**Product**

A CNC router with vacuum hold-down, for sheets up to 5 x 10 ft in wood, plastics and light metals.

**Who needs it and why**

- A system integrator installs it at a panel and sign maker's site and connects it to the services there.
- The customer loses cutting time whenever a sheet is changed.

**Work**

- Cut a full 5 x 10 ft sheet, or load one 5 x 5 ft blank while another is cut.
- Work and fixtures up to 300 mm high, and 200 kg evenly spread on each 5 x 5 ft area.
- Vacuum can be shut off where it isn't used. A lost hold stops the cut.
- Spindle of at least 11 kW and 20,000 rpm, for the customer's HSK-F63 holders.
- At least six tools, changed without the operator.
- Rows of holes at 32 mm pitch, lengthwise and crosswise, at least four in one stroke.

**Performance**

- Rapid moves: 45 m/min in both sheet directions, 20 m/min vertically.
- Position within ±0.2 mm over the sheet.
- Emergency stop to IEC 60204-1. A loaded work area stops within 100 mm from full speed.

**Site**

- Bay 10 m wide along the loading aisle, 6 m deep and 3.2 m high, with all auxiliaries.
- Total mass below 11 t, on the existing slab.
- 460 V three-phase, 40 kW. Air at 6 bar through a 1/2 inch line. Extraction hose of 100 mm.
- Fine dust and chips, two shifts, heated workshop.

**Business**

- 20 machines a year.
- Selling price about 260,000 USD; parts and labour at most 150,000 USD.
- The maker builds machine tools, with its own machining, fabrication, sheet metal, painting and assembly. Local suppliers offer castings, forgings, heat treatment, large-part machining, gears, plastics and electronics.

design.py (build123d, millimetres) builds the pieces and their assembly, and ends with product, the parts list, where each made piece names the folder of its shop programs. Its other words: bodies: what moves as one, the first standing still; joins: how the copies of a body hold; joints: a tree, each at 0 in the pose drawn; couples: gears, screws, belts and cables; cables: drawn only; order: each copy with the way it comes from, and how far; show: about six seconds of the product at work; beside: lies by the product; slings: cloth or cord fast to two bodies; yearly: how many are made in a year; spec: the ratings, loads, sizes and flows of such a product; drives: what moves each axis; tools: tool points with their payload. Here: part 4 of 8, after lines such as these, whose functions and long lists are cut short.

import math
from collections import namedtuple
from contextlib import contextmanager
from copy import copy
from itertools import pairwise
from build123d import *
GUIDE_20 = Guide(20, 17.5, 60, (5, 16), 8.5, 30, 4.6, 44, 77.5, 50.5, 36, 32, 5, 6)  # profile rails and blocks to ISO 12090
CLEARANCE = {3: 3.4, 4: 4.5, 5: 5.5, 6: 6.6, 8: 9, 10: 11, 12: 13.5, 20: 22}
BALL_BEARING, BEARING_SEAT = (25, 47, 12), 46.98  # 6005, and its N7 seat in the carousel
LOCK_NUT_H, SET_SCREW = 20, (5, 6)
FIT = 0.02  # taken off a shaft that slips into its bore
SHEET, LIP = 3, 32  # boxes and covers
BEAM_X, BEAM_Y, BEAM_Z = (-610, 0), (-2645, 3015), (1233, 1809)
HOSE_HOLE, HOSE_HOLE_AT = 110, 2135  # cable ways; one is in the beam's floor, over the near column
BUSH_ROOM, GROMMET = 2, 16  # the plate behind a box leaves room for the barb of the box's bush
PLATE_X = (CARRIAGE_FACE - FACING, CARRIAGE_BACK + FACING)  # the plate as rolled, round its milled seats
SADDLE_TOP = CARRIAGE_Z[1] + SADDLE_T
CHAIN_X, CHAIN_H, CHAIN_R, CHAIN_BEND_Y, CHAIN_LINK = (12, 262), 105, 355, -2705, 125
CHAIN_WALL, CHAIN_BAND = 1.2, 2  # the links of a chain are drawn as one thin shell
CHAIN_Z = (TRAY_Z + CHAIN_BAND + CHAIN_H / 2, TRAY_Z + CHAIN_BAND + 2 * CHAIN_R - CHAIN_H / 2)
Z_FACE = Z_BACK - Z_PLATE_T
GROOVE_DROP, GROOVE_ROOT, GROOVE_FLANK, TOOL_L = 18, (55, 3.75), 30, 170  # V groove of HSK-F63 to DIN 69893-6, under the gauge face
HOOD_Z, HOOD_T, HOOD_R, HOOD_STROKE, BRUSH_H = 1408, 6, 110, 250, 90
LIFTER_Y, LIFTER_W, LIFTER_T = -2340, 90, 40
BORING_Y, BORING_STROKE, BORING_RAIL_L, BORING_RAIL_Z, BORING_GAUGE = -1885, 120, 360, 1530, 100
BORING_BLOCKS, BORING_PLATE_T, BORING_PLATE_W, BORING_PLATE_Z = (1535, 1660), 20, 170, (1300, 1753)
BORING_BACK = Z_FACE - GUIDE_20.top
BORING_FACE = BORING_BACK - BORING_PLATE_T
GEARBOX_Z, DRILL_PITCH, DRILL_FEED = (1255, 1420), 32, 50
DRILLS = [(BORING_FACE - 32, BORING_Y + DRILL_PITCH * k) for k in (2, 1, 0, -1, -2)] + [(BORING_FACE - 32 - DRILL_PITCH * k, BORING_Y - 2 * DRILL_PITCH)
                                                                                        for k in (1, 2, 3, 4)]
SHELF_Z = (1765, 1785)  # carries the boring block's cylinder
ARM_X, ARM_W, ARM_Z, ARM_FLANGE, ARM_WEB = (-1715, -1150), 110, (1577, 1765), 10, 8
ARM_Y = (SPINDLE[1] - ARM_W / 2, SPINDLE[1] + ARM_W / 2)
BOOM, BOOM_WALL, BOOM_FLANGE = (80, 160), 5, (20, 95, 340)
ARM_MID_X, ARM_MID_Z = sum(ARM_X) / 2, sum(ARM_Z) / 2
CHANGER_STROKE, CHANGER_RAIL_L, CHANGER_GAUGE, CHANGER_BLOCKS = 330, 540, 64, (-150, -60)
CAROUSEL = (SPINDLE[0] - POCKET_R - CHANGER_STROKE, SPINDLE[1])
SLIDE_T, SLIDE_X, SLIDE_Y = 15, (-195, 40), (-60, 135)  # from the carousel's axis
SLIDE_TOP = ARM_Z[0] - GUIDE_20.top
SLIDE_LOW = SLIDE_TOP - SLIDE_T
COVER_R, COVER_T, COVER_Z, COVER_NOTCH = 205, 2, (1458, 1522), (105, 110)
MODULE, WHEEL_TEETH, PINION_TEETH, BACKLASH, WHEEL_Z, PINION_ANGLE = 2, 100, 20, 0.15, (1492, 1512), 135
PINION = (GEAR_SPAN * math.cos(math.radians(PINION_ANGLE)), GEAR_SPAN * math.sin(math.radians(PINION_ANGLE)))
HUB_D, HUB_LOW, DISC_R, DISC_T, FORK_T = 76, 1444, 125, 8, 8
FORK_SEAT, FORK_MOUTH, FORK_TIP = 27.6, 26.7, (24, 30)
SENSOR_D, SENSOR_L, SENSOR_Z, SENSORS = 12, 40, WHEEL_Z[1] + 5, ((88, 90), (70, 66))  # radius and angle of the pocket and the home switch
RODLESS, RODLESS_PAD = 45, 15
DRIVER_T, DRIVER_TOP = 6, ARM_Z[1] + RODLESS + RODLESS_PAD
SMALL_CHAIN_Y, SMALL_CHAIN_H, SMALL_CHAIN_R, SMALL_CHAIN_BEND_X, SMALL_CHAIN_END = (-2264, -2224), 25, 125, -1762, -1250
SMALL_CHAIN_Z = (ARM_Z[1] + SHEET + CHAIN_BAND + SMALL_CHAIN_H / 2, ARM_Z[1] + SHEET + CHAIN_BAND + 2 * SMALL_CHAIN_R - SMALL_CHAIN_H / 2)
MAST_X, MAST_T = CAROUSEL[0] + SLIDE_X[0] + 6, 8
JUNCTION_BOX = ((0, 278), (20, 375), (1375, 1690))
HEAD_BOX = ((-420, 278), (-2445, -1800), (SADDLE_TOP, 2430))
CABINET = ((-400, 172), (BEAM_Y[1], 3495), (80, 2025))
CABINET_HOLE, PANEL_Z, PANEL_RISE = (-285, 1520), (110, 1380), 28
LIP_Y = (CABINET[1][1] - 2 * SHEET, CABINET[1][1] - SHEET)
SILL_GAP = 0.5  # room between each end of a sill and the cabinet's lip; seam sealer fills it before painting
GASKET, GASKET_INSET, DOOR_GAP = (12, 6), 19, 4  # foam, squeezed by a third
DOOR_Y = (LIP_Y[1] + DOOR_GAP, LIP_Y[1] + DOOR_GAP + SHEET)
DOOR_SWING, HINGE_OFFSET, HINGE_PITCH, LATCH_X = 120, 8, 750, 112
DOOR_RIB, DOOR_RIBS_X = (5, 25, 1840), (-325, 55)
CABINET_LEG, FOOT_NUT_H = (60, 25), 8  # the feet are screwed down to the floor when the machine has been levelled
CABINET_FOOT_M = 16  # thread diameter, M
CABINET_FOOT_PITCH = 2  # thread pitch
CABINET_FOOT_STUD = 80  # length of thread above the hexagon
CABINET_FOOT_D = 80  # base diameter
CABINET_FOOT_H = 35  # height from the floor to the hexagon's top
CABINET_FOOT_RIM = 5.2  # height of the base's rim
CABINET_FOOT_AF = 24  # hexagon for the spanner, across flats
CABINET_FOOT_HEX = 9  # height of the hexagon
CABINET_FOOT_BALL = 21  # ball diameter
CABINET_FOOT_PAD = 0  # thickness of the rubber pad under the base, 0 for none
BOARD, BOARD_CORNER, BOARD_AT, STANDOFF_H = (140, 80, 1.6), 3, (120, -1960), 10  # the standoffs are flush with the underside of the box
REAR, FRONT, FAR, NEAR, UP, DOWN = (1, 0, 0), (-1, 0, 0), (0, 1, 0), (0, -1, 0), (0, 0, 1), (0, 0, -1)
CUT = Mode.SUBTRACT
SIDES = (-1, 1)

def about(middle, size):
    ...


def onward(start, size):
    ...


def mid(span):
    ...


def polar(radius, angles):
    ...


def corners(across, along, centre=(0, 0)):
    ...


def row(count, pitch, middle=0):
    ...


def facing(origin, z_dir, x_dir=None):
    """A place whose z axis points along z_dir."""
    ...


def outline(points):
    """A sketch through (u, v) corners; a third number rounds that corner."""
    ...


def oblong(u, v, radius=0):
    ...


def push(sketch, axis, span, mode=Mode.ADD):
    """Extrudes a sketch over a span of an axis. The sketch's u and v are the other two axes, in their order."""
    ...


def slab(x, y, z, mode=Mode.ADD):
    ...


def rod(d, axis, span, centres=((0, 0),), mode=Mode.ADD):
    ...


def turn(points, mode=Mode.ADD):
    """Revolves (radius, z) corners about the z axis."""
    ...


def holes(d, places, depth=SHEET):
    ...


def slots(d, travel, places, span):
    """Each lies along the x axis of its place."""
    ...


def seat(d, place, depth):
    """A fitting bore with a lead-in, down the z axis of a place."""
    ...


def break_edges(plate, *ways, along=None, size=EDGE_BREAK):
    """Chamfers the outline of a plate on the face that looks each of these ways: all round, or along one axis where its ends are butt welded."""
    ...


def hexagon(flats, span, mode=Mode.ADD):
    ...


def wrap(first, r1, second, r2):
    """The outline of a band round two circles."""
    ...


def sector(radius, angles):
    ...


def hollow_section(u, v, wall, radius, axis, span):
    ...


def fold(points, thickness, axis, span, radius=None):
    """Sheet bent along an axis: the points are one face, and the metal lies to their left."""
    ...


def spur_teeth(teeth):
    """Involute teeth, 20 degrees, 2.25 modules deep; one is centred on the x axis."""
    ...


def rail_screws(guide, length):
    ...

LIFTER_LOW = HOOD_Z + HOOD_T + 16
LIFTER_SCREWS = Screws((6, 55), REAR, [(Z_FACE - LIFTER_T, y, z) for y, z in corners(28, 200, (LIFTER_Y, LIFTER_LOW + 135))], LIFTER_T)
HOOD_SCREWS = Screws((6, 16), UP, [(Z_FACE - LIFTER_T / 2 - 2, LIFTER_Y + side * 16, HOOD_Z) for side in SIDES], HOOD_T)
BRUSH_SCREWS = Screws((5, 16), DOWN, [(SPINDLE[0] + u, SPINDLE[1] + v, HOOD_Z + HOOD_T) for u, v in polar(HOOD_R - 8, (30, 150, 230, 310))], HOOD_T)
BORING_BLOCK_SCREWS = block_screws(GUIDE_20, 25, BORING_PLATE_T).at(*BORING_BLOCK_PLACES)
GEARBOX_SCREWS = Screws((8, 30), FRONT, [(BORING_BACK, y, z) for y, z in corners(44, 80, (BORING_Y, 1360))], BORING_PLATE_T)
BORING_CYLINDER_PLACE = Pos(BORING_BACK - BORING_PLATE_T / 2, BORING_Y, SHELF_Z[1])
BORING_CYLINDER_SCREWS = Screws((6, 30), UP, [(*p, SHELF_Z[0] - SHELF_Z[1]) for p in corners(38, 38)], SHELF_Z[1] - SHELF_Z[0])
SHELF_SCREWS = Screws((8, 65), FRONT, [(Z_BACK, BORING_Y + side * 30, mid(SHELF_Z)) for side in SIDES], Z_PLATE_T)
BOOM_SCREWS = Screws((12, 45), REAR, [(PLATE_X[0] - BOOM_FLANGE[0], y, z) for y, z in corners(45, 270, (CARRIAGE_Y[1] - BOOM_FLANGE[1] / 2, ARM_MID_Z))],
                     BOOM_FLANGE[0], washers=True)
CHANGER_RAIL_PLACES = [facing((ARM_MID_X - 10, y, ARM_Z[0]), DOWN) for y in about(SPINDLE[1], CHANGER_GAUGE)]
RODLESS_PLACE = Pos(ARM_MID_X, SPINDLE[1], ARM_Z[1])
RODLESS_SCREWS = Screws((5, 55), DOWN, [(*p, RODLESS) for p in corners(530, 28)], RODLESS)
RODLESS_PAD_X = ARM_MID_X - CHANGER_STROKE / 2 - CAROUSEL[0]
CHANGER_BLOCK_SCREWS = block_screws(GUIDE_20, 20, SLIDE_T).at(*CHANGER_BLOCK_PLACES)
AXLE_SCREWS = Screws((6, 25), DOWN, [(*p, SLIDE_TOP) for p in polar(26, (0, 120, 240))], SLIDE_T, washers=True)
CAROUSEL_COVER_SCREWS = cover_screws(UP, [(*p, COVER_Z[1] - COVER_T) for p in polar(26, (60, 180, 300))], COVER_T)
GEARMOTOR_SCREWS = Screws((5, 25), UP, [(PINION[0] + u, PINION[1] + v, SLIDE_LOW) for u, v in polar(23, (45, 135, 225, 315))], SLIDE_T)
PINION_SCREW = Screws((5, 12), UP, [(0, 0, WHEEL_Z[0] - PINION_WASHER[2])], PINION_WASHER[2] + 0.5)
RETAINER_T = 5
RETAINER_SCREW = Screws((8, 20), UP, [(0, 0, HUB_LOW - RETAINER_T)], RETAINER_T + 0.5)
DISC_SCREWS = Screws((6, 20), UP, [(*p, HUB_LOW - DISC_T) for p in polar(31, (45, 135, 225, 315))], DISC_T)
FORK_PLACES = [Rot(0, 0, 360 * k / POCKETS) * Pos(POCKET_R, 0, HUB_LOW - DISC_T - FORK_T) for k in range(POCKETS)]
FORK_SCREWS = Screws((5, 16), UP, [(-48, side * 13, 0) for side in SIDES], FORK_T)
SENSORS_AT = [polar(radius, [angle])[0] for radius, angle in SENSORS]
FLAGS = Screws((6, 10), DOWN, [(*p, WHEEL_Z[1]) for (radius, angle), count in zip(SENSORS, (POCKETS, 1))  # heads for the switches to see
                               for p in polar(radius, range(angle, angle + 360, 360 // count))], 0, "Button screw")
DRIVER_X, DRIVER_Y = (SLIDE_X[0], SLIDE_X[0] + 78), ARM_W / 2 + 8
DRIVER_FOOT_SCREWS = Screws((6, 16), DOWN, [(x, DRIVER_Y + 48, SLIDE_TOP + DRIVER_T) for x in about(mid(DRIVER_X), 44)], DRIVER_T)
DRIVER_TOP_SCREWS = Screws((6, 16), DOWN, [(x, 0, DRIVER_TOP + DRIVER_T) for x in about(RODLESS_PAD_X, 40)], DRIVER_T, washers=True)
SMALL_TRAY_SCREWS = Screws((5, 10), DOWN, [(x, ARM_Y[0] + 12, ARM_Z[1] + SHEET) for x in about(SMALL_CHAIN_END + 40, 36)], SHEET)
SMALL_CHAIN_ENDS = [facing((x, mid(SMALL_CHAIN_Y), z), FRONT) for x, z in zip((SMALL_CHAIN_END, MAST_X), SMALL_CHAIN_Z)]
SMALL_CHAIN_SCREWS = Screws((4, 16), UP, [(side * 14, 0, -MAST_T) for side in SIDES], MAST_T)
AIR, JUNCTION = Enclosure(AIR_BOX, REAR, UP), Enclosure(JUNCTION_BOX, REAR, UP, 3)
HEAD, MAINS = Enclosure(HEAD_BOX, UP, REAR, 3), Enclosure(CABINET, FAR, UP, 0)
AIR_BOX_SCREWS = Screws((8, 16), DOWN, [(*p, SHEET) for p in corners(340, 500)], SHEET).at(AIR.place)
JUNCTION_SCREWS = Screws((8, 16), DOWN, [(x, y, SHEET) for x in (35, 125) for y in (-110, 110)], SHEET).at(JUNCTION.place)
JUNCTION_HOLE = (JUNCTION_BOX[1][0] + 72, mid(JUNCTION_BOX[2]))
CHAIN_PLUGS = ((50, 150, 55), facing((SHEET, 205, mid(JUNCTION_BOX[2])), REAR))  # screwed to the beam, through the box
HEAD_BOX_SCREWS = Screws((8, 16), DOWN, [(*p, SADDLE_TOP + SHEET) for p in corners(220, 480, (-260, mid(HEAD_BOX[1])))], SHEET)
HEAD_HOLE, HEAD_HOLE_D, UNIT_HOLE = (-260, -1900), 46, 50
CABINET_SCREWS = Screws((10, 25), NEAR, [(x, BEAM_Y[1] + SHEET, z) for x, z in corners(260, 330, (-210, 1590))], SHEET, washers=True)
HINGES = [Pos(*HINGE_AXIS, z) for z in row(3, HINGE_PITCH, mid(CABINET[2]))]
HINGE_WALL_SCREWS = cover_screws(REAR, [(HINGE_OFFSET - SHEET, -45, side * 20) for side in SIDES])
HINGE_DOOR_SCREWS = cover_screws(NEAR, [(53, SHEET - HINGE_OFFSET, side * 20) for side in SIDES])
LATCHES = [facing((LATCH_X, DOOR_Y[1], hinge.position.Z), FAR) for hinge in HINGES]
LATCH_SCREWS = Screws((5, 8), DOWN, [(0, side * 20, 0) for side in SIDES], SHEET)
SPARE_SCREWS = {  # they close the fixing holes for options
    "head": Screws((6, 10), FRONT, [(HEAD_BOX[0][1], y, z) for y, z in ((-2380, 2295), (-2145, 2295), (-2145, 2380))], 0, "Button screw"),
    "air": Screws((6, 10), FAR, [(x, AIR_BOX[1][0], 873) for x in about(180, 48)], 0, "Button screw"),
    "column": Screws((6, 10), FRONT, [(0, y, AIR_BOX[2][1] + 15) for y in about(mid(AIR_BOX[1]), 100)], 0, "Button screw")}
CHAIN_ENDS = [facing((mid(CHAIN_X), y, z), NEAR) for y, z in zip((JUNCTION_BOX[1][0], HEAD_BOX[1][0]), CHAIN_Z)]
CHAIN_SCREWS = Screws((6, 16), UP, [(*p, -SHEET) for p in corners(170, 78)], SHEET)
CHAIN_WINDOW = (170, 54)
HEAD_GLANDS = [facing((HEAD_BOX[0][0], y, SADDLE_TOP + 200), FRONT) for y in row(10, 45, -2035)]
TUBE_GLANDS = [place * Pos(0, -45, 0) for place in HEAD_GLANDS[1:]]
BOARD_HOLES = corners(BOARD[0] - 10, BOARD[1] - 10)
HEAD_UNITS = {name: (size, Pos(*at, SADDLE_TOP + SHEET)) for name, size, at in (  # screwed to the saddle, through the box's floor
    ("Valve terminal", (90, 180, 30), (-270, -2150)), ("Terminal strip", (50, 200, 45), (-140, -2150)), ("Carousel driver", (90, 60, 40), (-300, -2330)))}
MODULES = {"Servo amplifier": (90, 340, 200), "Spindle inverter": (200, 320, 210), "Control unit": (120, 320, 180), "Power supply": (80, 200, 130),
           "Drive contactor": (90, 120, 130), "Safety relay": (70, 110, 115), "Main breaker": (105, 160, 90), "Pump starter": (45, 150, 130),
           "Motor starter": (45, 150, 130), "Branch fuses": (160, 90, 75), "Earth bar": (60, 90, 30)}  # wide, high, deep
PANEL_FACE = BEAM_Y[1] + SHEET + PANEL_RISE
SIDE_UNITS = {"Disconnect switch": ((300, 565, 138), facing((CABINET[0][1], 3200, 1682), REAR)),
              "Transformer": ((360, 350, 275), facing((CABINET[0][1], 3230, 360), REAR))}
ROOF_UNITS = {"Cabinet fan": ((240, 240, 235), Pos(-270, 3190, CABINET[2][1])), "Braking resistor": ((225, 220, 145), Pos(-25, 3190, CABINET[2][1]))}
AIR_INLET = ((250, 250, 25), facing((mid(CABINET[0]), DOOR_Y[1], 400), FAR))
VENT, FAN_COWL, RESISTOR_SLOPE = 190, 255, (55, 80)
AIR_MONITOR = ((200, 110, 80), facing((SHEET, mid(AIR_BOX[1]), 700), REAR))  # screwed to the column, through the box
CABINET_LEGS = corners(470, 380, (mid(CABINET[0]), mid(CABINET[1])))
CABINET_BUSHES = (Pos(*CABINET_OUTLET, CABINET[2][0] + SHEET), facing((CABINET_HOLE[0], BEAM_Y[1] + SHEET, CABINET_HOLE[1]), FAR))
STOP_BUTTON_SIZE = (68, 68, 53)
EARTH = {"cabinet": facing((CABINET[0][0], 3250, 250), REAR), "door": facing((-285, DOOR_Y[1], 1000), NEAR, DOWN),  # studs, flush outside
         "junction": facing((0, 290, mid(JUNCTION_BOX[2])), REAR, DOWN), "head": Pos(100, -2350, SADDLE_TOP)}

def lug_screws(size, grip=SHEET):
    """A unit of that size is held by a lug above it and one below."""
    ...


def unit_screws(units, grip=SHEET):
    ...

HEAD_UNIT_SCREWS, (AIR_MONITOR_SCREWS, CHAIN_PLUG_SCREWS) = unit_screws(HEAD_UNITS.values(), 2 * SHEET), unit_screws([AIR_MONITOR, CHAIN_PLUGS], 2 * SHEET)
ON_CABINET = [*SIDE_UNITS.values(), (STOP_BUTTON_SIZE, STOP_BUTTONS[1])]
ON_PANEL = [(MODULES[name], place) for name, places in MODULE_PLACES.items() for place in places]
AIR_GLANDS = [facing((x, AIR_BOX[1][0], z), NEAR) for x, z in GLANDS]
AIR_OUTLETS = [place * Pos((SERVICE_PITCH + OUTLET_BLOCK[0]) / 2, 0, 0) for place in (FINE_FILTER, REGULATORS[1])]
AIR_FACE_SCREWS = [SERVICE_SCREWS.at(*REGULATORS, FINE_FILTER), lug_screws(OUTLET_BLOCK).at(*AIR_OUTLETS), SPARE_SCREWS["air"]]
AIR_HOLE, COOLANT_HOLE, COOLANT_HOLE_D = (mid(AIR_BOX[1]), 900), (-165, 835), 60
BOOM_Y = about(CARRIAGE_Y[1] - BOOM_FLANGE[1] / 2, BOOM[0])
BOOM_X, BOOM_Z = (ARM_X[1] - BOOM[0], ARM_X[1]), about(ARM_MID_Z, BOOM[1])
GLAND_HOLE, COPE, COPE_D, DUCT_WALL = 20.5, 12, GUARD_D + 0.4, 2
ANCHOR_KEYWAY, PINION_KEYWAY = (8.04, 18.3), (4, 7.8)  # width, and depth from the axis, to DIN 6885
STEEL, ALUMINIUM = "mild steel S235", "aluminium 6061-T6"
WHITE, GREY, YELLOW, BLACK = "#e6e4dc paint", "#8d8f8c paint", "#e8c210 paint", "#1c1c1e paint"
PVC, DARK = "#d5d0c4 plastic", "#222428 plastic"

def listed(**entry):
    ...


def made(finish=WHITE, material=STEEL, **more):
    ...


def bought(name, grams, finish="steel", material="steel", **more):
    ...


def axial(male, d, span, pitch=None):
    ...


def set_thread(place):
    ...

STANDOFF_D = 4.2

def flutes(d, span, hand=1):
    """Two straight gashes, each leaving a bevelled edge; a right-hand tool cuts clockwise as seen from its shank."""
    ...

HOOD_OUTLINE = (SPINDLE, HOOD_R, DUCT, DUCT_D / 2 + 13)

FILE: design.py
@bought("strip brush, nylon, 90 long, formed to the hood", 450, DARK, "PA6", threads=BRUSH_SCREWS.threads())
def make_hood_brush():
    first, r1, second, r2 = HOOD_OUTLINE
    with BuildPart() as part:
        push(wrap(*HOOD_OUTLINE), "z", onward(HOOD_Z, -BRUSH_H))
        for width, span in ((15, onward(HOOD_Z, -16)), (5, (HOOD_Z - BRUSH_H, HOOD_Z - 16))):
            push(wrap(first, r1 - width, second, r2 - width), "z", span, CUT)
        BRUSH_SCREWS.tap()
    return part.part


LIFTER, LIFTER_L = "guided air cylinder 25 x 250 with two reed switches", HOOD_STROKE + 70
LIFTER_RODS = [(Z_FACE - LIFTER_T / 2, y) for y in row(3, 32, LIFTER_Y)]


@bought(LIFTER, 1900, "aluminium", "aluminium")
def make_hood_cylinder():
    with BuildPart() as part:
        push(oblong(onward(Z_FACE, -LIFTER_T), about(LIFTER_Y, LIFTER_W), 3), "z", onward(LIFTER_LOW, LIFTER_L))
        rod(12.1, "z", onward(LIFTER_LOW, LIFTER_L - 5), LIFTER_RODS, CUT)
        LIFTER_SCREWS.clear()
    return part.part


@bought(LIFTER, 950, "chrome", threads=HOOD_SCREWS.threads())
def make_hood_cylinder_rods():
    with BuildPart() as part:
        slab((Z_FACE - LIFTER_T, Z_FACE - 2), about(LIFTER_Y, LIFTER_W), (HOOD_Z + HOOD_T, LIFTER_LOW - 2))
        rod(12, "z", (LIFTER_LOW - 2, LIFTER_LOW + LIFTER_L - 5), LIFTER_RODS)
        HOOD_SCREWS.tap()
    return part.part


BORING_ROD = (BORING_BACK - BORING_PLATE_T / 2, BORING_Y)


@made("aluminium", ALUMINIUM)
def make_boring_plate():
    with BuildPart() as part:
        slab((BORING_FACE, BORING_BACK), about(BORING_Y, BORING_PLATE_W), BORING_PLATE_Z)
        BORING_BLOCK_SCREWS.clear()
        GEARBOX_SCREWS.clear()
        rod(10, "z", onward(BORING_PLATE_Z[1], -24), [BORING_ROD], CUT)
    return part.part


@made("aluminium", ALUMINIUM)
def make_cylinder_shelf():
    with BuildPart() as part:
        slab(onward(Z_FACE, -75), about(BORING_Y, 84), SHELF_Z)
        rod(20, "z", SHELF_Z, [BORING_ROD], CUT)
        BORING_CYLINDER_SCREWS.at(BORING_CYLINDER_PLACE).clear()
        SHELF_SCREWS.tap()
    return part.part


BORING_CYLINDER, BORING_ROD_END = "air cylinder 40 x 120 with spring-applied end lock and two reed switches", BORING_PLATE_Z[1] - SHELF_Z[1]


@bought(BORING_CYLINDER, 900, "aluminium", "aluminium", threads=BORING_CYLINDER_SCREWS.threads())
def make_boring_cylinder():
    """The lock catches the piston at the top, and only air on the down port draws it."""
    with BuildPart() as part:
        push(oblong(about(0, 54), about(0, 54), 6), "z", (0, BORING_STROKE + 85))
        rod(26, "x", (-52, 0), [(0, BORING_STROKE + 70)])  # end lock
        rod(40, "z", onward(30, BORING_STROKE + 25), mode=CUT)
        rod(16.1, "z", (0, 30), mode=CUT)
        BORING_CYLINDER_SCREWS.tap()
    return part.part


@bought(BORING_CYLINDER, 400, "chrome", threads=[axial(True, 10, onward(BORING_ROD_END, -20))])
def make_boring_cylinder_rod():
    with BuildPart() as part:
        rod(10, "z", onward(BORING_ROD_END, -20))
        rod(16, "z", (BORING_ROD_END, 30 + BORING_STROKE))
        rod(39.9, "z", onward(30 + BORING_STROKE, 25))
    return part.part


BORING_UNIT = "boring gearbox, nine spindles at 32 pitch, each fed 50 by its own 24 V valve and sprung back, with 1.9 kW 460 V motor"
BORING_MOTOR, GEAR_Z, CHUCK_L, DRILL_L = (BORING_FACE - 95, BORING_Y), (100, 115), 25, 55
DRILL_TEETH, CHUCK_R = DRILL_PITCH // MODULE, 10
PISTON_D, PISTON_Z, SPLINE, SPLINE_TOP, DRILL_SLEEVE_Z = 25, (65, 85), 12, 160, (88, 127)  # from the underside of the gearbox
MANIFOLD = (about(BORING_FACE - 91, 160), onward(BORING_Y + BORING_PLATE_W / 2, 28), (1330, 1410))
DRILL_SET_PLACE = Rot(0, 0, -45) * facing((CHUCK_R, 0, -15), REAR)


@bought(BORING_UNIT, 21000, GREY, "aluminium", threads=GEARBOX_SCREWS.threads())
def make_boring_block():
    """Its return springs, seals and air ways are left undrawn"""
    with BuildPart() as part:
        push(oblong(onward(BORING_FACE, -182), about(BORING_Y, BORING_PLATE_W), 6), "z", GEARBOX_Z)
        rod(120, "z", onward(GEARBOX_Z[1], 200), [BORING_MOTOR])
        slab(MANIFOLD[0], MANIFOLD[1], onward(MANIFOLD[2][1], -30))
        for x in row(len(DRILLS), 17, mid(MANIFOLD[0])):
            slab(about(x, 15), MANIFOLD[1], MANIFOLD[2])  # valves
        for d, span in ((2 * CHUCK_R + 0.1, (0, DRILL_SLEEVE_Z[1] + 0.1)), (PISTON_D + 0.1, (PISTON_Z[0] - DRILL_FEED, PISTON_Z[1])),
                        (DRILL_PITCH + 3 * MODULE, GEAR_Z), (SPLINE + 2.5, (0, SPLINE_TOP + 2))):
            rod(d, "z", [GEARBOX_Z[0] + z for z in span], DRILLS, CUT)
        GEARBOX_SCREWS.tap()
    return part.part


def drill_gear(phase):
    """It drives its neighbour the other way round, and its spindle slides in it."""
    with BuildPart() as part:
        rod(2 * CHUCK_R, "z", DRILL_SLEEVE_Z)
        push(Rot(0, 0, phase) * spur_teeth(DRILL_TEETH), "z", (GEAR_Z[0] + 0.1, GEAR_Z[1] - 0.1))
        hexagon(SPLINE + 0.1, DRILL_SLEEVE_Z, CUT)
    return part.part


@bought(BORING_UNIT, 110)
def make_right_drill_gear():
    return drill_gear(0)


@bought(BORING_UNIT, 110)
def make_left_drill_gear():
    return drill_gear(180 / DRILL_TEETH)


def drill_spindle():
    with BuildPart() as part:
        rod(2 * CHUCK_R, "z", (-CHUCK_L, PISTON_Z[0]))
        rod(PISTON_D, "z", PISTON_Z)
        hexagon(SPLINE, (PISTON_Z[1], SPLINE_TOP))
        seat(10, facing((0, 0, -CHUCK_L), DOWN), CHUCK_L - 5)
        holes(SET_SCREW[0], [DRILL_SET_PLACE], 7)
    return part.part


@bought(BORING_UNIT, 350, threads=set_thread(DRILL_SET_PLACE))
def make_right_drill_spindle():
    return drill_spindle()


@bought(BORING_UNIT, 350, "blackened steel", threads=set_thread(DRILL_SET_PLACE))
def make_left_drill_spindle():
    return drill_spindle()


def dowel_drill(hand):
    tip = -CHUCK_L - DRILL_L
    with BuildPart() as part:
        turn([(0, tip), (4, tip + 3), (4, -CHUCK_L - 5), (5 - FIT / 2, -CHUCK_L - 3), (5 - FIT / 2, -5), (0, -5)])
        with Locations(DRILL_SET_PLACE):
            slab(about(0, 10), about(0, 12), (-SET_SCREW[1], 0), CUT)
        flutes(8, onward(tip, 42), hand)
    return part.part


@bought("carbide-tipped dowel drill 8, right-hand, shank 10 with flat", 25)
def make_dowel_drill():
    return dowel_drill(1)


@bought("carbide-tipped dowel drill 8, left-hand, shank 10 with flat", 25)
def make_left_dowel_drill():
    return dowel_drill(-1)


# ---------------------------------------------------------------- pieces: tool changer
ARM_INSIDE = (ARM_Z[0] + ARM_FLANGE, ARM_Z[1] - ARM_FLANGE)


@made()
def make_arm_top():
    with BuildPart() as part:
        slab(ARM_X, ARM_Y, (ARM_INSIDE[1], ARM_Z[1]))
        RODLESS_SCREWS.at(RODLESS_PLACE).tap(ARM_FLANGE)
        SMALL_TRAY_SCREWS.tap(ARM_FLANGE)
        break_edges(part, UP, DOWN)
    return part.part


@made()
def make_arm_bottom():
    with BuildPart() as part:
        slab(ARM_X, ARM_Y, (ARM_Z[0], ARM_INSIDE[0]))
        rail_screws(GUIDE_20, CHANGER_RAIL_L).at(*CHANGER_RAIL_PLACES).tap(ARM_FLANGE)
        break_edges(part, UP, DOWN)
    return part.part


@made()
def make_arm_web():
    span = onward(ARM_Y[1], -ARM_WEB)
    with BuildPart() as part:
        slab(ARM_X, span, ARM_INSIDE)
        rod(10, "y", span, [(BOOM_X[0] + 20, ARM_MID_Z)], CUT)  # vents the boom
    return part.part


@made()
def make_arm_rib():
    with BuildPart() as part:
        slab(about(0, ARM_WEB), (ARM_Y[0], ARM_Y[1] - ARM_WEB), ARM_INSIDE)
    return part.part


@made()
def make_boom_cross_tube():
    with BuildPart() as part:
        hollow_section(BOOM_X, BOOM_Z, BOOM_WALL, 2 * BOOM_WALL, "y", (ARM_Y[1], BOOM_Y[1]))
    return part.part


@made()
def make_boom_tube():
    with BuildPart() as part:
        hollow_section(BOOM_Y, BOOM_Z, BOOM_WALL, 2 * BOOM_WALL, "x", (BOOM_X[1], PLATE_X[0] - BOOM_FLANGE[0]))
    return part.part


@made()
def make_boom_cap():
    with BuildPart() as part:
        push(oblong(BOOM_X, BOOM_Z, 2 * BOOM_WALL), "y", onward(BOOM_Y[1], BOOM_WALL))
    return part.part


@made()
def make_boom_flange():
    span = onward(PLATE_X[0], -BOOM_FLANGE[0])
    with BuildPart() as part:
        push(oblong(about(mid(BOOM_Y), BOOM_FLANGE[1]), about(ARM_MID_Z, BOOM_FLANGE[2]), 8), "x", span)
        rod(24, "x", span, [(mid(BOOM_Y), ARM_MID_Z)], CUT)
        BOOM_SCREWS.bore(15, (-BOOM_SCREWS.grip, 0))  # wide, to set the forks in line with the spindle
    return part.part


RODLESS_CYLINDER = "rodless air cylinder 25 x 330 with two reed switches"


@bought(RODLESS_CYLINDER, 1500, "aluminium", "aluminium")
def make_changer_cylinder():
    with BuildPart() as part:
        push(oblong(about(0, RODLESS), (0, RODLESS), 4), "x", about(0, 560))
        rod(25, "x", about(0, CHANGER_STROKE + 90), [(0, RODLESS / 2)], CUT)
        slab(about(0, CHANGER_STROKE + 90), about(0, 6.2), (RODLESS / 2, RODLESS), CUT)
        RODLESS_SCREWS.clear()
    return part.part


@bought(RODLESS_CYLINDER, 300, DARK, "aluminium", threads=DRIVER_TOP_SCREWS.threads())
def make_changer_piston():
    span, axis = about(RODLESS_PAD_X, 90), ARM_Z[1] + RODLESS / 2
    with BuildPart() as part:
        rod(24.9, "x", span, [(0, axis)])
        slab(span, about(0, 6), (axis, DRIVER_TOP))
        slab(span, about(0, 40), (DRIVER_TOP - RODLESS_PAD + 0.5, DRIVER_TOP))
        DRIVER_TOP_SCREWS.tap()
    return part.part


@made(WHITE, ALUMINIUM)
def make_changer_slide():
    with BuildPart() as part:
        push(oblong(SLIDE_X, SLIDE_Y, 10), "z", (SLIDE_LOW, SLIDE_TOP))
        rod(26, "z", (SLIDE_LOW, SLIDE_TOP), [PINION], CUT)
        rod(SENSOR_D, "z", (SLIDE_LOW, SLIDE_TOP), SENSORS_AT, CUT)
        for screws in (CHANGER_BLOCK_SCREWS, AXLE_SCREWS, GEARMOTOR_SCREWS):
            screws.clear()
        DRIVER_FOOT_SCREWS.tap(SLIDE_T)
    return part.part


@made()
def make_changer_driver():
    top, edge = DRIVER_TOP + DRIVER_T, SMALL_CHAIN_Y[0] - CAROUSEL[1] - 6
    with BuildPart() as part:
        fold([(SLIDE_Y[1] - 5, SLIDE_TOP + DRIVER_T), (DRIVER_Y + DRIVER_T, SLIDE_TOP + DRIVER_T), (DRIVER_Y + DRIVER_T, top), (edge, top)], DRIVER_T, "x",
             DRIVER_X, 8)
        push(oblong((DRIVER_X[0] + 20, RODLESS_PAD_X + 35), about(0, 44), 5), "z", (DRIVER_TOP, top))
        DRIVER_FOOT_SCREWS.clear()
        slots(CLEARANCE[6], 6, DRIVER_TOP_SCREWS.places, (-DRIVER_TOP_SCREWS.grip, 0))  # set the end of the stroke on the spindle's axis
    return part.part


def chain_anchor(end, low):
    centre = end.position
    with BuildPart() as part:
        slab(onward(centre.X, MAST_T), SMALL_CHAIN_Y, (low, centre.Z + SMALL_CHAIN_H / 2 + 4))
        holes(GROMMET, [end], MAST_T)
        SMALL_CHAIN_SCREWS.at(end).clear()
    return part.part


@made()
def make_chain_mast():
    return chain_anchor(SMALL_CHAIN_ENDS[1], DRIVER_TOP + DRIVER_T)


@made()
def make_chain_anchor():
    return chain_anchor(SMALL_CHAIN_ENDS[0], ARM_Z[1] + SHEET)


@made()
def make_small_chain_tray():
    with BuildPart() as part:
        push(oblong((SMALL_CHAIN_BEND_X - 25, SMALL_CHAIN_END + 75), about(mid(SMALL_CHAIN_Y), 48), 3), "z", onward(ARM_Z[1], SHEET))
        SMALL_TRAY_SCREWS.clear()
        break_edges(part, UP, DOWN)
    return part.part


@made("blackened steel", "steel C45")
def make_carousel_axle():
    journal, end = (BALL_BEARING[0] - FIT) / 2, HUB_LOW + 0.5
    with BuildPart() as part:
        turn([(0, end), (journal - 0.5, end), (journal, end + 0.5), (journal, WHEEL_Z[1]), (15.5, WHEEL_Z[1]), (15.5, COVER_Z[1]), (33, COVER_Z[1]),
              (33, SLIDE_LOW), (0, SLIDE_LOW)])
        AXLE_SCREWS.tap(SLIDE_LOW - COVER_Z[1])
        CAROUSEL_COVER_SCREWS.tap(SLIDE_LOW - COVER_Z[1])
        RETAINER_SCREW.tap()
    return part.part


@made("blackened steel")
def make_bearing_spacer():
    """The retainer clamps the two inner rings through it, and not through the balls."""
    span = HUB_LOW + BALL_BEARING[2], WHEEL_Z[1] - BALL_BEARING[2]
    with BuildPart() as part:
        rod(31, "z", span)
        rod(BALL_BEARING[0] + 0.2, "z", span, mode=CUT)
    return part.part


@made("blackened steel")
def make_bearing_retainer():
    with BuildPart() as part:
        rod(31, "z", (HUB_LOW - RETAINER_T, HUB_LOW))
        RETAINER_SCREW.clear()
    return part.part


@made("aluminium", "aluminium 7075-T6")
def make_carousel_gear():
    with BuildPart() as part:
        push(spur_teeth(WHEEL_TEETH), "z", WHEEL_Z)
        rod(HUB_D, "z", (HUB_LOW, WHEEL_Z[0]))
        rod(42, "z", (HUB_LOW, WHEEL_Z[1]), mode=CUT)
        for place in (facing((0, 0, HUB_LOW), DOWN), Pos(0, 0, WHEEL_Z[1])):
            seat(BEARING_SEAT, place, BALL_BEARING[2])
        DISC_SCREWS.tap()
        FLAGS.tap()
    return part.part


GEARMOTOR, GEARMOTOR_SHAFT = "planetary gear motor 24 V 40 W, 7 N m, 40 rpm, with encoder and holding brake", 12


@made("blackened steel", "steel C45")
def make_carousel_pinion():
    with BuildPart() as part:
        push(spur_teeth(PINION_TEETH), "z", WHEEL_Z)
        rod(GEARMOTOR_SHAFT, "z", WHEEL_Z, mode=CUT)
        slab((0, PINION_KEYWAY[1]), about(0, PINION_KEYWAY[0]), WHEEL_Z, CUT)
    return part.part


@bought(GEARMOTOR, 1300, DARK, threads=GEARMOTOR_SCREWS.threads())
def make_carousel_motor():
    with BuildPart() as part:
        rod(56, "z", onward(SLIDE_TOP, 60), [PINION])
        rod(50, "z", onward(SLIDE_TOP, 150), [PINION])
        rod(25.8, "z", onward(SLIDE_TOP, -3), [PINION])
        rod(GEARMOTOR_SHAFT + 0.1, "z", onward(SLIDE_TOP - 3, 43), [PINION], CUT)
        GEARMOTOR_SCREWS.tap()
    return part.part


@bought(GEARMOTOR, 90, threads=PINION_SCREW.threads())
def make_carousel_motor_shaft():
    with BuildPart() as part:
        rod(GEARMOTOR_SHAFT - 0.05, "z", (WHEEL_Z[0] + 0.5, SLIDE_TOP + 39.9))
        rod(GEARMOTOR_SHAFT + 3, "z", (WHEEL_Z[1], SLIDE_TOP - 4))
        slab((0, GEARMOTOR_SHAFT / 2 + 1.5), about(0, PINION_KEYWAY[0] - 0.04), (WHEEL_Z[0] + 2, WHEEL_Z[1] - 2))
        PINION_SCREW.tap()
    return part.part


@made(BLACK, ALUMINIUM)
def make_carousel_disc():
    span = HUB_LOW - DISC_T, HUB_LOW
    with BuildPart() as part:
        rod(2 * DISC_R, "z", span)
        rod(43, "z", span, mode=CUT)
        DISC_SCREWS.clear()
        FORK_SCREWS.at(*FORK_PLACES).tap(DISC_T)
    return part.part


FORK_BEVEL = (FORK_T - GROOVE_ROOT[1]) / 2
FORK_RUN = FORK_BEVEL / math.tan(math.radians(GROOVE_FLANK))
FORK_THROAT = (math.sqrt(FORK_SEAT**2 - FORK_MOUTH**2), FORK_MOUTH)
FORK_LEAD = math.atan2(FORK_TIP[1] - FORK_THROAT[1], FORK_TIP[0] - FORK_THROAT[0])


def fork_mouth(wider):
    """The lead-in between the prongs."""
    flank = [(x, FORK_MOUTH + (x - FORK_THROAT[0]) * math.tan(FORK_LEAD) + wider / math.cos(FORK_LEAD)) for x in (0, FORK_TIP[0] + 5)]
    return outline(flank + [(x, -y) for x, y in flank[::-1]])


@made(DARK, "acetal (POM)")
def make_tool_fork():
    """Its edge is bevelled to the holder's V groove, and its prongs spring 0.8 each as that passes the mouth."""
    flank = [(-57, 22, 3), (-36, 22, 6), (-18, 35, 12), (FORK_TIP[0], 35, 1)]
    with BuildPart() as part:
        push(outline(flank + [(x, -y, r) for x, y, r in flank[::-1]]), "z", (0, FORK_T))
        turn([(0, 0), (FORK_SEAT + FORK_RUN, 0), (FORK_SEAT, FORK_BEVEL), (FORK_SEAT, FORK_T - FORK_BEVEL), (FORK_SEAT + FORK_RUN, FORK_T), (0, FORK_T)], CUT)
        levels = ((0, FORK_RUN), (FORK_BEVEL, 0), (FORK_T - FORK_BEVEL, 0), (FORK_T, FORK_RUN))
        loft([Pos(0, 0, z) * fork_mouth(wider) for z, wider in levels], ruled=True, mode=CUT)
        FORK_SCREWS.clear()
    return part.part


@made()
def make_carousel_cover():
    span = COVER_Z[1] - COVER_T, COVER_Z[1]
    with BuildPart() as part:
        rod(2 * COVER_R, "z", span)
        push(oblong(onward(COVER_NOTCH[0], COVER_R), about(0, COVER_NOTCH[1]), 20), "z", span, CUT)
        rod(34, "z", span, mode=CUT)
        rod(18, "z", span, [PINION], CUT)
        rod(SENSOR_D + 2, "z", span, SENSORS_AT, CUT)
        CAROUSEL_COVER_SCREWS.clear()
        break_edges(part, UP)
    return part.part


RIM_GAP = 32  # degrees


@made()
def make_carousel_rim():
    with BuildPart() as part:
        with BuildSketch(Plane.XZ.rotated((0, 0, RIM_GAP / 2))):
            add(oblong((COVER_R - COVER_T, COVER_R), (COVER_Z[0], COVER_Z[1] - COVER_T)))
        revolve(axis=Axis.Z, revolution_arc=360 - RIM_GAP)
        break_edges(part, DOWN)
    return part.part


# ---------------------------------------------------------------- pieces: cable chains
def chain(axis, width, height, levels, bend, ends, link, bend_links, lid_screws=()):
    """A lower run, a half turn toward the lower coordinate and an upper run, with a band at each link's joint."""
    radius, middle = (levels[1] - levels[0]) / 2, mid(levels)
    angles = [270 - 180 * k / bend_links for k in range(bend_links + 1)]

    def edge(out):
        return [(ends[0], middle - radius - out), *[(bend + u, middle + v) for u, v in polar(radius + out, angles)], (ends[1], middle + radius + out)]

    joints = [(bend + u, middle + v, a) for (u, v), a in zip(polar(radius, angles), angles)]
    joints += [(bend + link * k, z, 90) for z, end in zip(levels, ends) for k in range(1, int((end - bend - 20) / link) + 1)]
    with BuildSketch() as bands:
        for u, v, angle in joints:
            with Locations((u, v)):
                Rectangle(height + 2 * CHAIN_BAND, link / 12, rotation=angle)
    with BuildPart() as part:
        push(outline(edge(height / 2) + edge(-height / 2)[::-1]), axis, width)
        push(bands.sketch, axis, about(mid(width), width[1] - width[0] + 2 * CHAIN_BAND))
        if lid_screws:  # their heads, on each link of the bend
            lids = [(mid((a[0], b[0])), mid((a[1], b[1]))) for a, b in pairwise(edge(height / 2)[1:-1])]
            with Locations(*[facing((mid(width), u, v), (0, u - bend, v - middle), REAR) for u, v in lids]):
                rod(10, "z", (-CHAIN_WALL, CHAIN_BAND), lid_screws)
        push(outline(edge(height / 2 - CHAIN_WALL) + edge(CHAIN_WALL - height / 2)[::-1]), axis, (width[0] + CHAIN_WALL, width[1] - CHAIN_WALL), CUT)
    return part.part


def chain_end(width, height, length):
    slab(about(0, width[1] - width[0] - 2 * CHAIN_WALL), about(0, height - 2 * CHAIN_WALL), (0, length))


BIG_CHAIN, SMALL_CHAIN = "enclosed energy chain 250 x 105, radius 300, with end brackets", "energy chain 40 x 25, radius 110, with end brackets"


@bought(BIG_CHAIN, 22000, DARK, "PA6", flexible=True)  # a chain bends at its links' pins
def make_beam_chain():
    return chain("x", CHAIN_X, CHAIN_H, CHAIN_Z, CHAIN_BEND_Y, (JUNCTION_BOX[1][0], HEAD_BOX[1][0]), CHAIN_LINK, 10, corners(CHAIN_X[1] - CHAIN_X[0] - 30, 36))


@bought(BIG_CHAIN, 650, DARK, "PA6", threads=CHAIN_SCREWS.threads())
def make_beam_chain_end():
    with BuildPart() as part:
        chain_end(CHAIN_X, CHAIN_H, 40)
        push(oblong(*(about(0, size) for size in CHAIN_WINDOW), 10), "z", (0, 40), CUT)
        CHAIN_SCREWS.tap()
    return part.part


@bought(SMALL_CHAIN, 500, DARK, "PA6", flexible=True)  # bends at its links' pins
def make_changer_chain():
    return chain("y", SMALL_CHAIN_Y, SMALL_CHAIN_H, SMALL_CHAIN_Z, SMALL_CHAIN_BEND_X, (SMALL_CHAIN_END, MAST_X), 36, 10)


@bought(SMALL_CHAIN, 15, DARK, "PA6", threads=SMALL_CHAIN_SCREWS.threads())
def make_changer_chain_end():
    with BuildPart() as part:
        chain_end(SMALL_CHAIN_Y, SMALL_CHAIN_H, 16)
        rod(12, "z", (0, 16), mode=CUT)
        SMALL_CHAIN_SCREWS.tap()
    return part.part


# ---------------------------------------------------------------- pieces: boxes and cabinet
def plain(feature):
    with BuildPart() as part:
        feature()
    return part.part


def chain_window(box, end):
    with Locations(box.inward * end):
        slab(*(about(0, size) for size in CHAIN_WINDOW), (-SHEET, 0), CUT)
    CHAIN_SCREWS.at(box.inward * end).clear()


@made()
def make_air_box():
    with BuildPart() as part:
        AIR.shell()
        AIR_BOX_SCREWS.at(AIR.inward).clear()
        holes(HOSE_HOLE, [AIR.inward * facing((0, *AIR_HOLE), REAR)])
        holes(GLAND_HOLE, [AIR.inward * place for place in AIR_GLANDS])
        holes(GROMMET, [AIR.inward * place for place in AIR_OUTLETS])
        for screws in AIR_FACE_SCREWS:
            screws.at(AIR.inward).clinch()
        AIR_MONITOR_SCREWS.at(AIR.inward).clear()
    return part.part


@made()
def make_air_box_end():
    return AIR.plain_end()


@made()
def make_air_box_cover():
    return AIR.cover()

@made()
def make_junction_box():
    with BuildPart() as part:
        JUNCTION.shell()
        for screws in (JUNCTION_SCREWS, CHAIN_PLUG_SCREWS):
            screws.at(JUNCTION.inward).clear()
        holes(HOSE_HOLE, [JUNCTION.inward * facing((0, *JUNCTION_HOLE), REAR)])
        holes(6, [JUNCTION.inward * EARTH["junction"]])
        chain_window(JUNCTION, CHAIN_ENDS[0])
    return part.part


@made()
def make_junction_box_end():
    return JUNCTION.plain_end()


@made()
def make_junction_box_cover():
    return JUNCTION.cover()


@bought("block of eight coded plug-in terminals 600 V 41 A, with screen clamps", 650, GREY, "PA6")
def make_chain_plugs():
    """The cables that flex in the chain end here, and are changed without those in the beam."""
    return plain(lambda: lugged(CHAIN_PLUGS[0]))


@made()
def make_head_box():
    with BuildPart() as part:
        HEAD.shell()
        for screws in (HEAD_BOX_SCREWS, *HEAD_UNIT_SCREWS):
            screws.at(HEAD.inward).clear()
        holes(HEAD_HOLE_D, [HEAD.inward * Pos(*HEAD_HOLE, SADDLE_TOP)])
        holes(STANDOFF_D, [HEAD.inward * Pos(BOARD_AT[0] + u, BOARD_AT[1] + v, SADDLE_TOP) for u, v in BOARD_HOLES])
        holes(6, [HEAD.inward * EARTH["head"]])
        chain_window(HEAD, CHAIN_ENDS[1])
    return part.part


@made()
def make_head_box_front():
    with BuildPart() as part:
        HEAD.end()
        holes(GLAND_HOLE, [HEAD.end_place(-1).inverse() * place for place in HEAD_GLANDS + TUBE_GLANDS])
        break_edges(part, NEAR)
    return part.part


@made()
def make_head_box_back():
    with BuildPart() as part:
        HEAD.end()
        SPARE_SCREWS["head"].at(HEAD.end_place(1).inverse()).clinch()
        break_edges(part, FAR)
    return part.part


@made()
def make_head_box_cover():
    return HEAD.cover()


@made("green", "FR4")
def make_valve_board():
    with BuildPart() as part:
        push(oblong(about(0, BOARD[0]), about(0, BOARD[1]), BOARD_CORNER), "z", (0, BOARD[2]))
        rod(3.2, "z", (0, BOARD[2]), BOARD_HOLES, CUT)
    return part.part


VALVE_ROW = row(6, 28)  # oiler, drawbar, air blast, hood, boring slide, changer


@bought("valve terminal, six 5/2 solenoid valves 24 V 1 W", 1400, "#3a5f9a plastic", "aluminium")
def make_valve_terminal():
    with BuildPart() as part:
        lugged(HEAD_UNITS["Valve terminal"][0])
        for y in VALVE_ROW:
            slab(about(0, 110), about(y, 24), (30, 70))
    return part.part


@bought("strip of 48 spring terminals 1.5 mm2, with fuses for its 24 V branches", 400, GREY, "PA6")
def make_terminal_strip():
    return plain(lambda: lugged(HEAD_UNITS["Terminal strip"][0]))


@bought("DC position controller 24 V 5 A, with encoder input", 150, DARK, "aluminium")
def make_carousel_driver():
    return plain(lambda: lugged(HEAD_UNITS["Carousel driver"][0]))


def mounts(units, frame):
    """Holes for the clinch nuts under each unit's lugs, and one for its cable."""
    for size, place in units:
        lug_screws(size).at(frame * place).clinch()
        holes(UNIT_HOLE, [frame * place])


@made()
def make_cabinet():
    with BuildPart() as part:
        MAINS.shell()
        CABINET_SCREWS.at(MAINS.inward).clear()
        holes(HOSE_HOLE, [MAINS.inward * CABINET_BUSHES[1]])
        HINGE_WALL_SCREWS.at(*HINGES).at(MAINS.inward).clinch()
        mounts(ON_CABINET, MAINS.inward)
        holes(6, [MAINS.inward * EARTH["cabinet"]])
    return part.part


@made()
def make_cabinet_roof():
    with BuildPart() as part:
        MAINS.end()
        mounts(ROOF_UNITS.values(), MAINS.end_place(1).inverse())
        holes(VENT, [MAINS.end_place(1).inverse() * ROOF_UNITS["Cabinet fan"][1]])
        break_edges(part, FAR)
    return part.part


@made()
def make_cabinet_floor():
    with BuildPart() as part:
        MAINS.end()
        holes(HOSE_HOLE, [MAINS.end_place(-1).inverse() * CABINET_BUSHES[0]])
        holes(CABINET_FOOT_M + 1.5, [MAINS.end_place(-1).inverse() * Pos(*p, CABINET[2][0]) for p in CABINET_LEGS])
        break_edges(part, NEAR)
    return part.part


@made()
def make_cabinet_sill():
    with BuildPart() as part:
        slab((CABINET[0][0] + LIP + SILL_GAP, CABINET[0][1] - LIP - SILL_GAP), LIP_Y, about(0, LIP - SHEET))
    return part.part


@made()
def make_cabinet_door():
    with BuildPart() as part:
        push(oblong(CABINET[0], CABINET[2], 6), "y", DOOR_Y)
        for screws in (lug_screws(AIR_INLET[0]).at(AIR_INLET[1]), HINGE_DOOR_SCREWS.at(*HINGES)):
            screws.clinch()
        for d, places in ((6, [EARTH["door"]]), (VENT, [AIR_INLET[1]]), (GLAND_HOLE, LATCHES)):
            holes(d, places)
        LATCH_SCREWS.at(*LATCHES).clear()
        break_edges(part, NEAR, FAR)
    return part.part


@made()
def make_door_rib():
    with BuildPart() as part:
        slab(about(0, DOOR_RIB[0]), onward(DOOR_Y[0], -DOOR_RIB[1]), about(mid(CABINET[2]), DOOR_RIB[2]))
    return part.part


@bought("self-adhesive closed-cell foam strip 12 x 6, joined to a ring", 60, "black rubber", "foam")
def make_door_gasket():
    with BuildPart() as part:
        for inset, mode in zip(about(GASKET_INSET, GASKET[0]), (Mode.ADD, CUT)):
            push(oblong(*((low + inset, high - inset) for low, high in CABINET[::2]), 30 - inset), "y", onward(DOOR_Y[0], -GASKET[1]), mode)
    return part.part


HINGE, KNUCKLE_D, KNUCKLE, HINGE_L, STOP_KEY = "corner hinge 70 for a surface-mounted door, stopped at 120 degrees", 14, 30, 70, 20


@bought(HINGE, 110, "zinc steel")
def make_hinge_body():
    with BuildPart() as part:
        slab(onward(HINGE_OFFSET, -SHEET), (-60, -12), about(0, HINGE_L))
        for side in SIDES:
            zone = side * KNUCKLE / 2, side * HINGE_L / 2
            slab((0, HINGE_OFFSET), (-20, 0), zone)
            rod(KNUCKLE_D, "z", zone)
        rod(6, "z", about(0, HINGE_L))
        push(sector(5, (-STOP_KEY, STOP_KEY)), "z", about(0, 12))
        HINGE_WALL_SCREWS.clear()
    return part.part


@bought(HINGE, 120, "zinc steel")
def make_hinge_leaf():
    zone = about(0, KNUCKLE - 0.2)
    with BuildPart() as part:
        slab((HINGE_OFFSET + 1, 68), onward(-HINGE_OFFSET, SHEET), about(0, HINGE_L))
        slab((0, 20), (-HINGE_OFFSET, 0), zone)
        rod(KNUCKLE_D, "z", zone)
        rod(6.1, "z", zone, mode=CUT)
        push(sector(5.2, (-STOP_KEY - DOOR_SWING, STOP_KEY + 3)), "z", about(0, 12.2), CUT)
        HINGE_DOOR_SCREWS.clear()
    return part.part


LATCH, LATCH_BODY = "quarter-turn latch for a key, with friction seal", onward(-SHEET, -6)


@bought(LATCH, 60, "chrome", "zinc", threads=LATCH_SCREWS.threads(6))
def make_latch_body():
    with BuildPart() as part:
        push(oblong(about(0, 24), about(0, 56), 6), "z", LATCH_BODY)
        rod(20, "z", (-SHEET, 4))
        rod(12.1, "z", (LATCH_BODY[1], 0), mode=CUT)
        rod(16.1, "z", (0, 4), mode=CUT)
        push(sector(8.2, (-STOP_KEY, STOP_KEY + 90)), "z", about(mid(LATCH_BODY), 4.2), CUT)
        LATCH_SCREWS.tap(6)
    return part.part


@bought(LATCH, 45, "zinc steel")
def make_latch_cam():
    """Its ramps draw the door on to its gasket from behind the cabinet's lip."""
    behind = LIP_Y[0] - DOOR_Y[1]
    with BuildPart() as part:
        push(wrap((0, 0), 11, (34, 0), 8), "z", onward(behind, -6))
        for side in SIDES:
            push(outline([(side * 1.5, behind), (side * 12, behind), (side * 12, behind - 5.5)]), "x", (14, 45), CUT)
        for d, span in ((16, (behind, LATCH_BODY[1] - 0.05)), (12, (behind, 3.5)), (16, (0.05, 3.5))):
            rod(d, "z", span)
        push(sector(8, (-STOP_KEY, STOP_KEY)), "z", about(mid(LATCH_BODY), 4))
        push(oblong(about(0, 7), about(0, 7)), "z", (-1, 3.5), CUT)  # for the key
    return part.part


def cable_seal(place):
    """A split foam plug, cut to the cables that pass it; it is drawn as it sits in its bush, squeezed by a quarter"""
    ways = []
    for run in CABLES:
        stations = [(place.inverse() * Pos(*station[1])).position for station in run["through"]]
        ways += [(run["d"], (a.X, a.Y)) for a, b in pairwise(stations) if a.Z * b.Z < 0 and all(math.hypot(p.X, p.Y) < HOSE_HOLE / 2 for p in (a, b))]
    with BuildPart() as part:
        rod(HOSE_HOLE - 3, "z", (-20, 0))
        for d, centre in ways:
            rod(d, "z", (-20, 0), [centre], CUT)
    return part.part


@bought("split foam cable seal 140 x 20, for 23 cables", 15, "black rubber", "foam")
def make_floor_cable_seal():
    return cable_seal(CABINET_BUSHES[0])


@bought("split foam cable seal 140 x 20, for 15 cables", 15, "black rubber", "foam")
def make_beam_cable_seal():
    return cable_seal(CABINET_BUSHES[1])


@made()
def make_cabinet_leg():
    span = onward(CABINET[2][0], -CABINET_LEG[1])
    with BuildPart() as part:
        push(oblong(about(0, CABINET_LEG[0]), about(0, CABINET_LEG[0]), 8), "z", span)
        rod(CABINET_FOOT_M, "z", span, mode=CUT)
    return part.part


CABINET_FOOT = "levelling foot M16 x 80, base 80, 800 kg"


@bought(CABINET_FOOT, 188.6, "zinc steel", "zinc steel", threads=[axial(True, CABINET_FOOT_M, (0, CABINET_FOOT_STUD), CABINET_FOOT_PITCH)])
def make_cabinet_foot_stud():
    ball = CABINET_FOOT_PAD + 3 + CABINET_FOOT_BALL / 2 - CABINET_FOOT_H
    with BuildPart() as stud:
        Cylinder(CABINET_FOOT_M / 2, CABINET_FOOT_STUD, align=(Align.CENTER, Align.CENTER, Align.MIN))
        chamfer(stud.edges().sort_by(Axis.Z)[-1], CABINET_FOOT_PITCH * 0.6)
        with BuildSketch():
            RegularPolygon(CABINET_FOOT_AF / 2, 6, major_radius=False)
        extrude(amount=-CABINET_FOOT_HEX)
        with Locations((0, 0, ball)):
            Sphere(CABINET_FOOT_BALL / 2)
            Cylinder(CABINET_FOOT_BALL * 0.29, -CABINET_FOOT_HEX - ball, align=(Align.CENTER, Align.CENTER, Align.MIN))
    return stud.part


@bought(CABINET_FOOT, 29.9, "black plastic", "pa6")
def make_cabinet_foot_base():
    floor = -CABINET_FOOT_H
    ball = floor + CABINET_FOOT_PAD + 3 + CABINET_FOOT_BALL / 2
    top = ball + CABINET_FOOT_BALL * 0.24  # the socket closes over the ball and holds it
    with BuildPart() as base:
        with BuildSketch(Plane.XZ):
            with BuildLine():
                Polyline((0, floor + CABINET_FOOT_PAD), (CABINET_FOOT_D / 2, floor + CABINET_FOOT_PAD),
                         (CABINET_FOOT_D / 2, floor + CABINET_FOOT_PAD + CABINET_FOOT_RIM),
                         (CABINET_FOOT_BALL * 0.85, top - CABINET_FOOT_BALL * 0.2), (CABINET_FOOT_BALL * 0.72, top), (0, top), close=True)
            make_face()
        revolve(axis=Axis.Z)
        fillet(base.edges().filter_by(GeomType.CIRCLE).group_by(SortBy.RADIUS)[-1].sort_by(Axis.Z)[-1], CABINET_FOOT_RIM * 0.4)
        if CABINET_FOOT_PAD:  # the rubber pad, set in a little from the rim
            with Locations((0, 0, floor)):
                Cylinder(CABINET_FOOT_D / 2 - 1, CABINET_FOOT_PAD, align=(Align.CENTER, Align.CENTER, Align.MIN))
        with Locations((0, 0, ball)):
            Sphere(CABINET_FOOT_BALL / 2 + 0.1, mode=Mode.SUBTRACT)
    return base.part


@listed(bought="ISO4035 M16")
def make_cabinet_foot_nut():
    with BuildPart() as part:
        hexagon(24, (0, FOOT_NUT_H))
        rod(CABINET_FOOT_M, "z", (0, FOOT_NUT_H), mode=CUT)
    return part.part


@made()
def make_cabinet_panel():
    flank = [(-248, BEAM_Y[1] + SHEET), (-219, BEAM_Y[1] + SHEET), (-219, PANEL_FACE - SHEET)]
    with BuildPart() as part:
        fold([(mid(CABINET[0]) + x, y) for x, y in flank + [(-x, y) for x, y in flank[::-1]]], SHEET, "z", PANEL_Z)
        for screws in unit_screws(ON_PANEL):
            screws.clinch()
    return part.part


def lugged(size, radius=4):
    push(oblong(about(0, size[0]), about(0, size[1]), radius), "z", (0, size[2]))
    slab(about(0, size[0] - 2 * radius), about(0, size[1] + 40), (0, SHEET))
    lug_screws(size).clear()


def module(name):
    """A case with a strip of terminals across its front, above and below."""
    size = MODULES[name]
    with BuildPart() as part:
        lugged(size)
        for side in SIDES:
            slab(about(0, size[0] - 16), about(side * (size[1] / 2 - 20), 16), onward(size[2], 12))
    return part.part


@bought("servo amplifier 200 V 4 kW, 80 A peak, with quick stop, dynamic brake, brake output and safe torque off", 5500, "#d8b520 plastic", "ABS")
def make_servo_amplifier():
    return module("Servo amplifier")


@bought("spindle inverter 460 V 15 kW 32 A, with braking chopper, quick stop and safe torque off", 7500, DARK, "ABS")
def make_spindle_inverter():
    return module("Spindle inverter")


@bought("CNC unit 24 V 60 W with 48 inputs and 32 outputs", 3500, "#d8b520 plastic", "ABS")
def make_control_unit():
    return module("Control unit")


@bought("power supply 460 V to 24 V 20 A", 1600, "aluminium", "aluminium")
def make_power_supply():
    return module("Power supply")


@bought("contactor 460 V 65 A, 24 V coil", 1100, GREY, "PA6")
def make_drive_contactor():
    return module("Drive contactor")


@bought("two-channel safety relay 24 V, with inputs for mats, and instant, 0.5 s and 5 s contacts", 500, "#d8b520 plastic", "PA6")
def make_safety_relay():
    return module("Safety relay")


@bought("three-pole circuit breaker 460 V 80 A", 1500, DARK, "PA6")
def make_main_breaker():
    return module("Main breaker")


@bought("starter 460 V: motor circuit breaker 10 to 16 A with magnetic trip, and contactor with 24 V coil", 1000, GREY, "PA6")
def make_pump_starter():
    return module("Pump starter")


@bought("starter 460 V: motor circuit breaker 2.5 to 4 A with magnetic trip, and contactor with 24 V coil", 900, GREY, "PA6")
def make_motor_starter():
    return module("Motor starter")


@bought("three three-pole fuse holders 600 V, with 40 A, 25 A and 4 A fuses", 900, DARK, "PA6")
def make_branch_fuses():
    return module("Branch fuses")


@bought("earth terminal bar, 16 ways", 250, "brass", "brass")
def make_earth_bar():
    return module("Earth bar")


@bought("fused disconnect switch 600 V 100 A", 9000, WHITE)
def make_disconnect_switch():
    size = SIDE_UNITS["Disconnect switch"][0]
    with BuildPart() as part:
        lugged(size)
        slab(about(90, 50), about(40, 180), onward(size[2], 20))
        slab(about(90, 16), (-70, 50), onward(size[2] + 20, 45))  # lever
    return part.part


def vented(size, slots, through=False):
    with BuildPart() as part:
        lugged(size, 10)
        if through:
            rod(VENT, "z", (0, size[2] - 5), mode=CUT)
        for y in row(slots, 15):
            slab(about(0, size[0] - 50), about(y, 11), onward(size[2], -6), CUT)
    return part.part


@bought("autotransformer 460 to 200 V 15 kVA, enclosed", 55000, "#b5aca2 paint")
def make_transformer():
    return vented(SIDE_UNITS["Transformer"][0], 6)


@bought("roof fan 24 V 60 W, 500 m3/h", 5000, "#b9bdc0 paint")
def make_cabinet_fan():
    size = ROOF_UNITS["Cabinet fan"][0]
    with BuildPart() as part:
        lugged((*size[:2], 6), 10)
        rod(FAN_COWL, "z", (6, size[2]))
        rod(FAN_COWL + 10, "z", onward(size[2], -10))  # lid
        rod(VENT, "z", (0, size[2] - 10), mode=CUT)
        with Locations(*[(x, FAN_COWL / 2, z) for x in row(2, 80) for z in row(10, 15, size[2] / 2)]):
            Box(72, FAN_COWL / 2, 11, mode=CUT)  # outlet
    return part.part


@bought("inlet grille 250 with dust mat", 400, GREY, "ABS")
def make_inlet_grille():
    return vented(AIR_INLET[0], 12, through=True)


@bought("block of three pressure switches and a dump valve, 24 V 5 W", 1800, "#9a9da0 paint", "aluminium")
def make_air_monitor():
    with BuildPart() as part:
        lugged(AIR_MONITOR[0])
    return part.part


@bought("braking resistors 27 ohm 2 kW and 6 ohm 1 kW, in one enclosure", 5500, WHITE)
def make_braking_resistor():
    (wide, deep, high), (run, drop) = ROOF_UNITS["Braking resistor"][0], RESISTOR_SLOPE
    with BuildPart() as part:
        add(vented((wide, deep, high), 10))
        push(outline([(wide / 2 - run, high), (wide / 2, high - drop), (wide / 2, high)]), "y", about(0, deep), CUT)
    return part.part


STOP_STATION = "emergency stop station, two break contacts 24 V"


def mushroom(top, d=40):
    turn([(0, top), (9, top), (9, top + 18), (d / 2, top + 22), (d / 2, top + 36, 8), (0, top + 36)])


@bought(STOP_STATION, 170, "#e8c210 plastic", "PC")
def make_stop_station():
    with BuildPart() as part:
        lugged(STOP_BUTTON_SIZE, 8)
    return part.part


@bought(STOP_STATION, 30, "#b3202a plastic", "PC")
def make_stop_button():
    with BuildPart() as part:
        mushroom(STOP_BUTTON_SIZE[2])
    return part.part
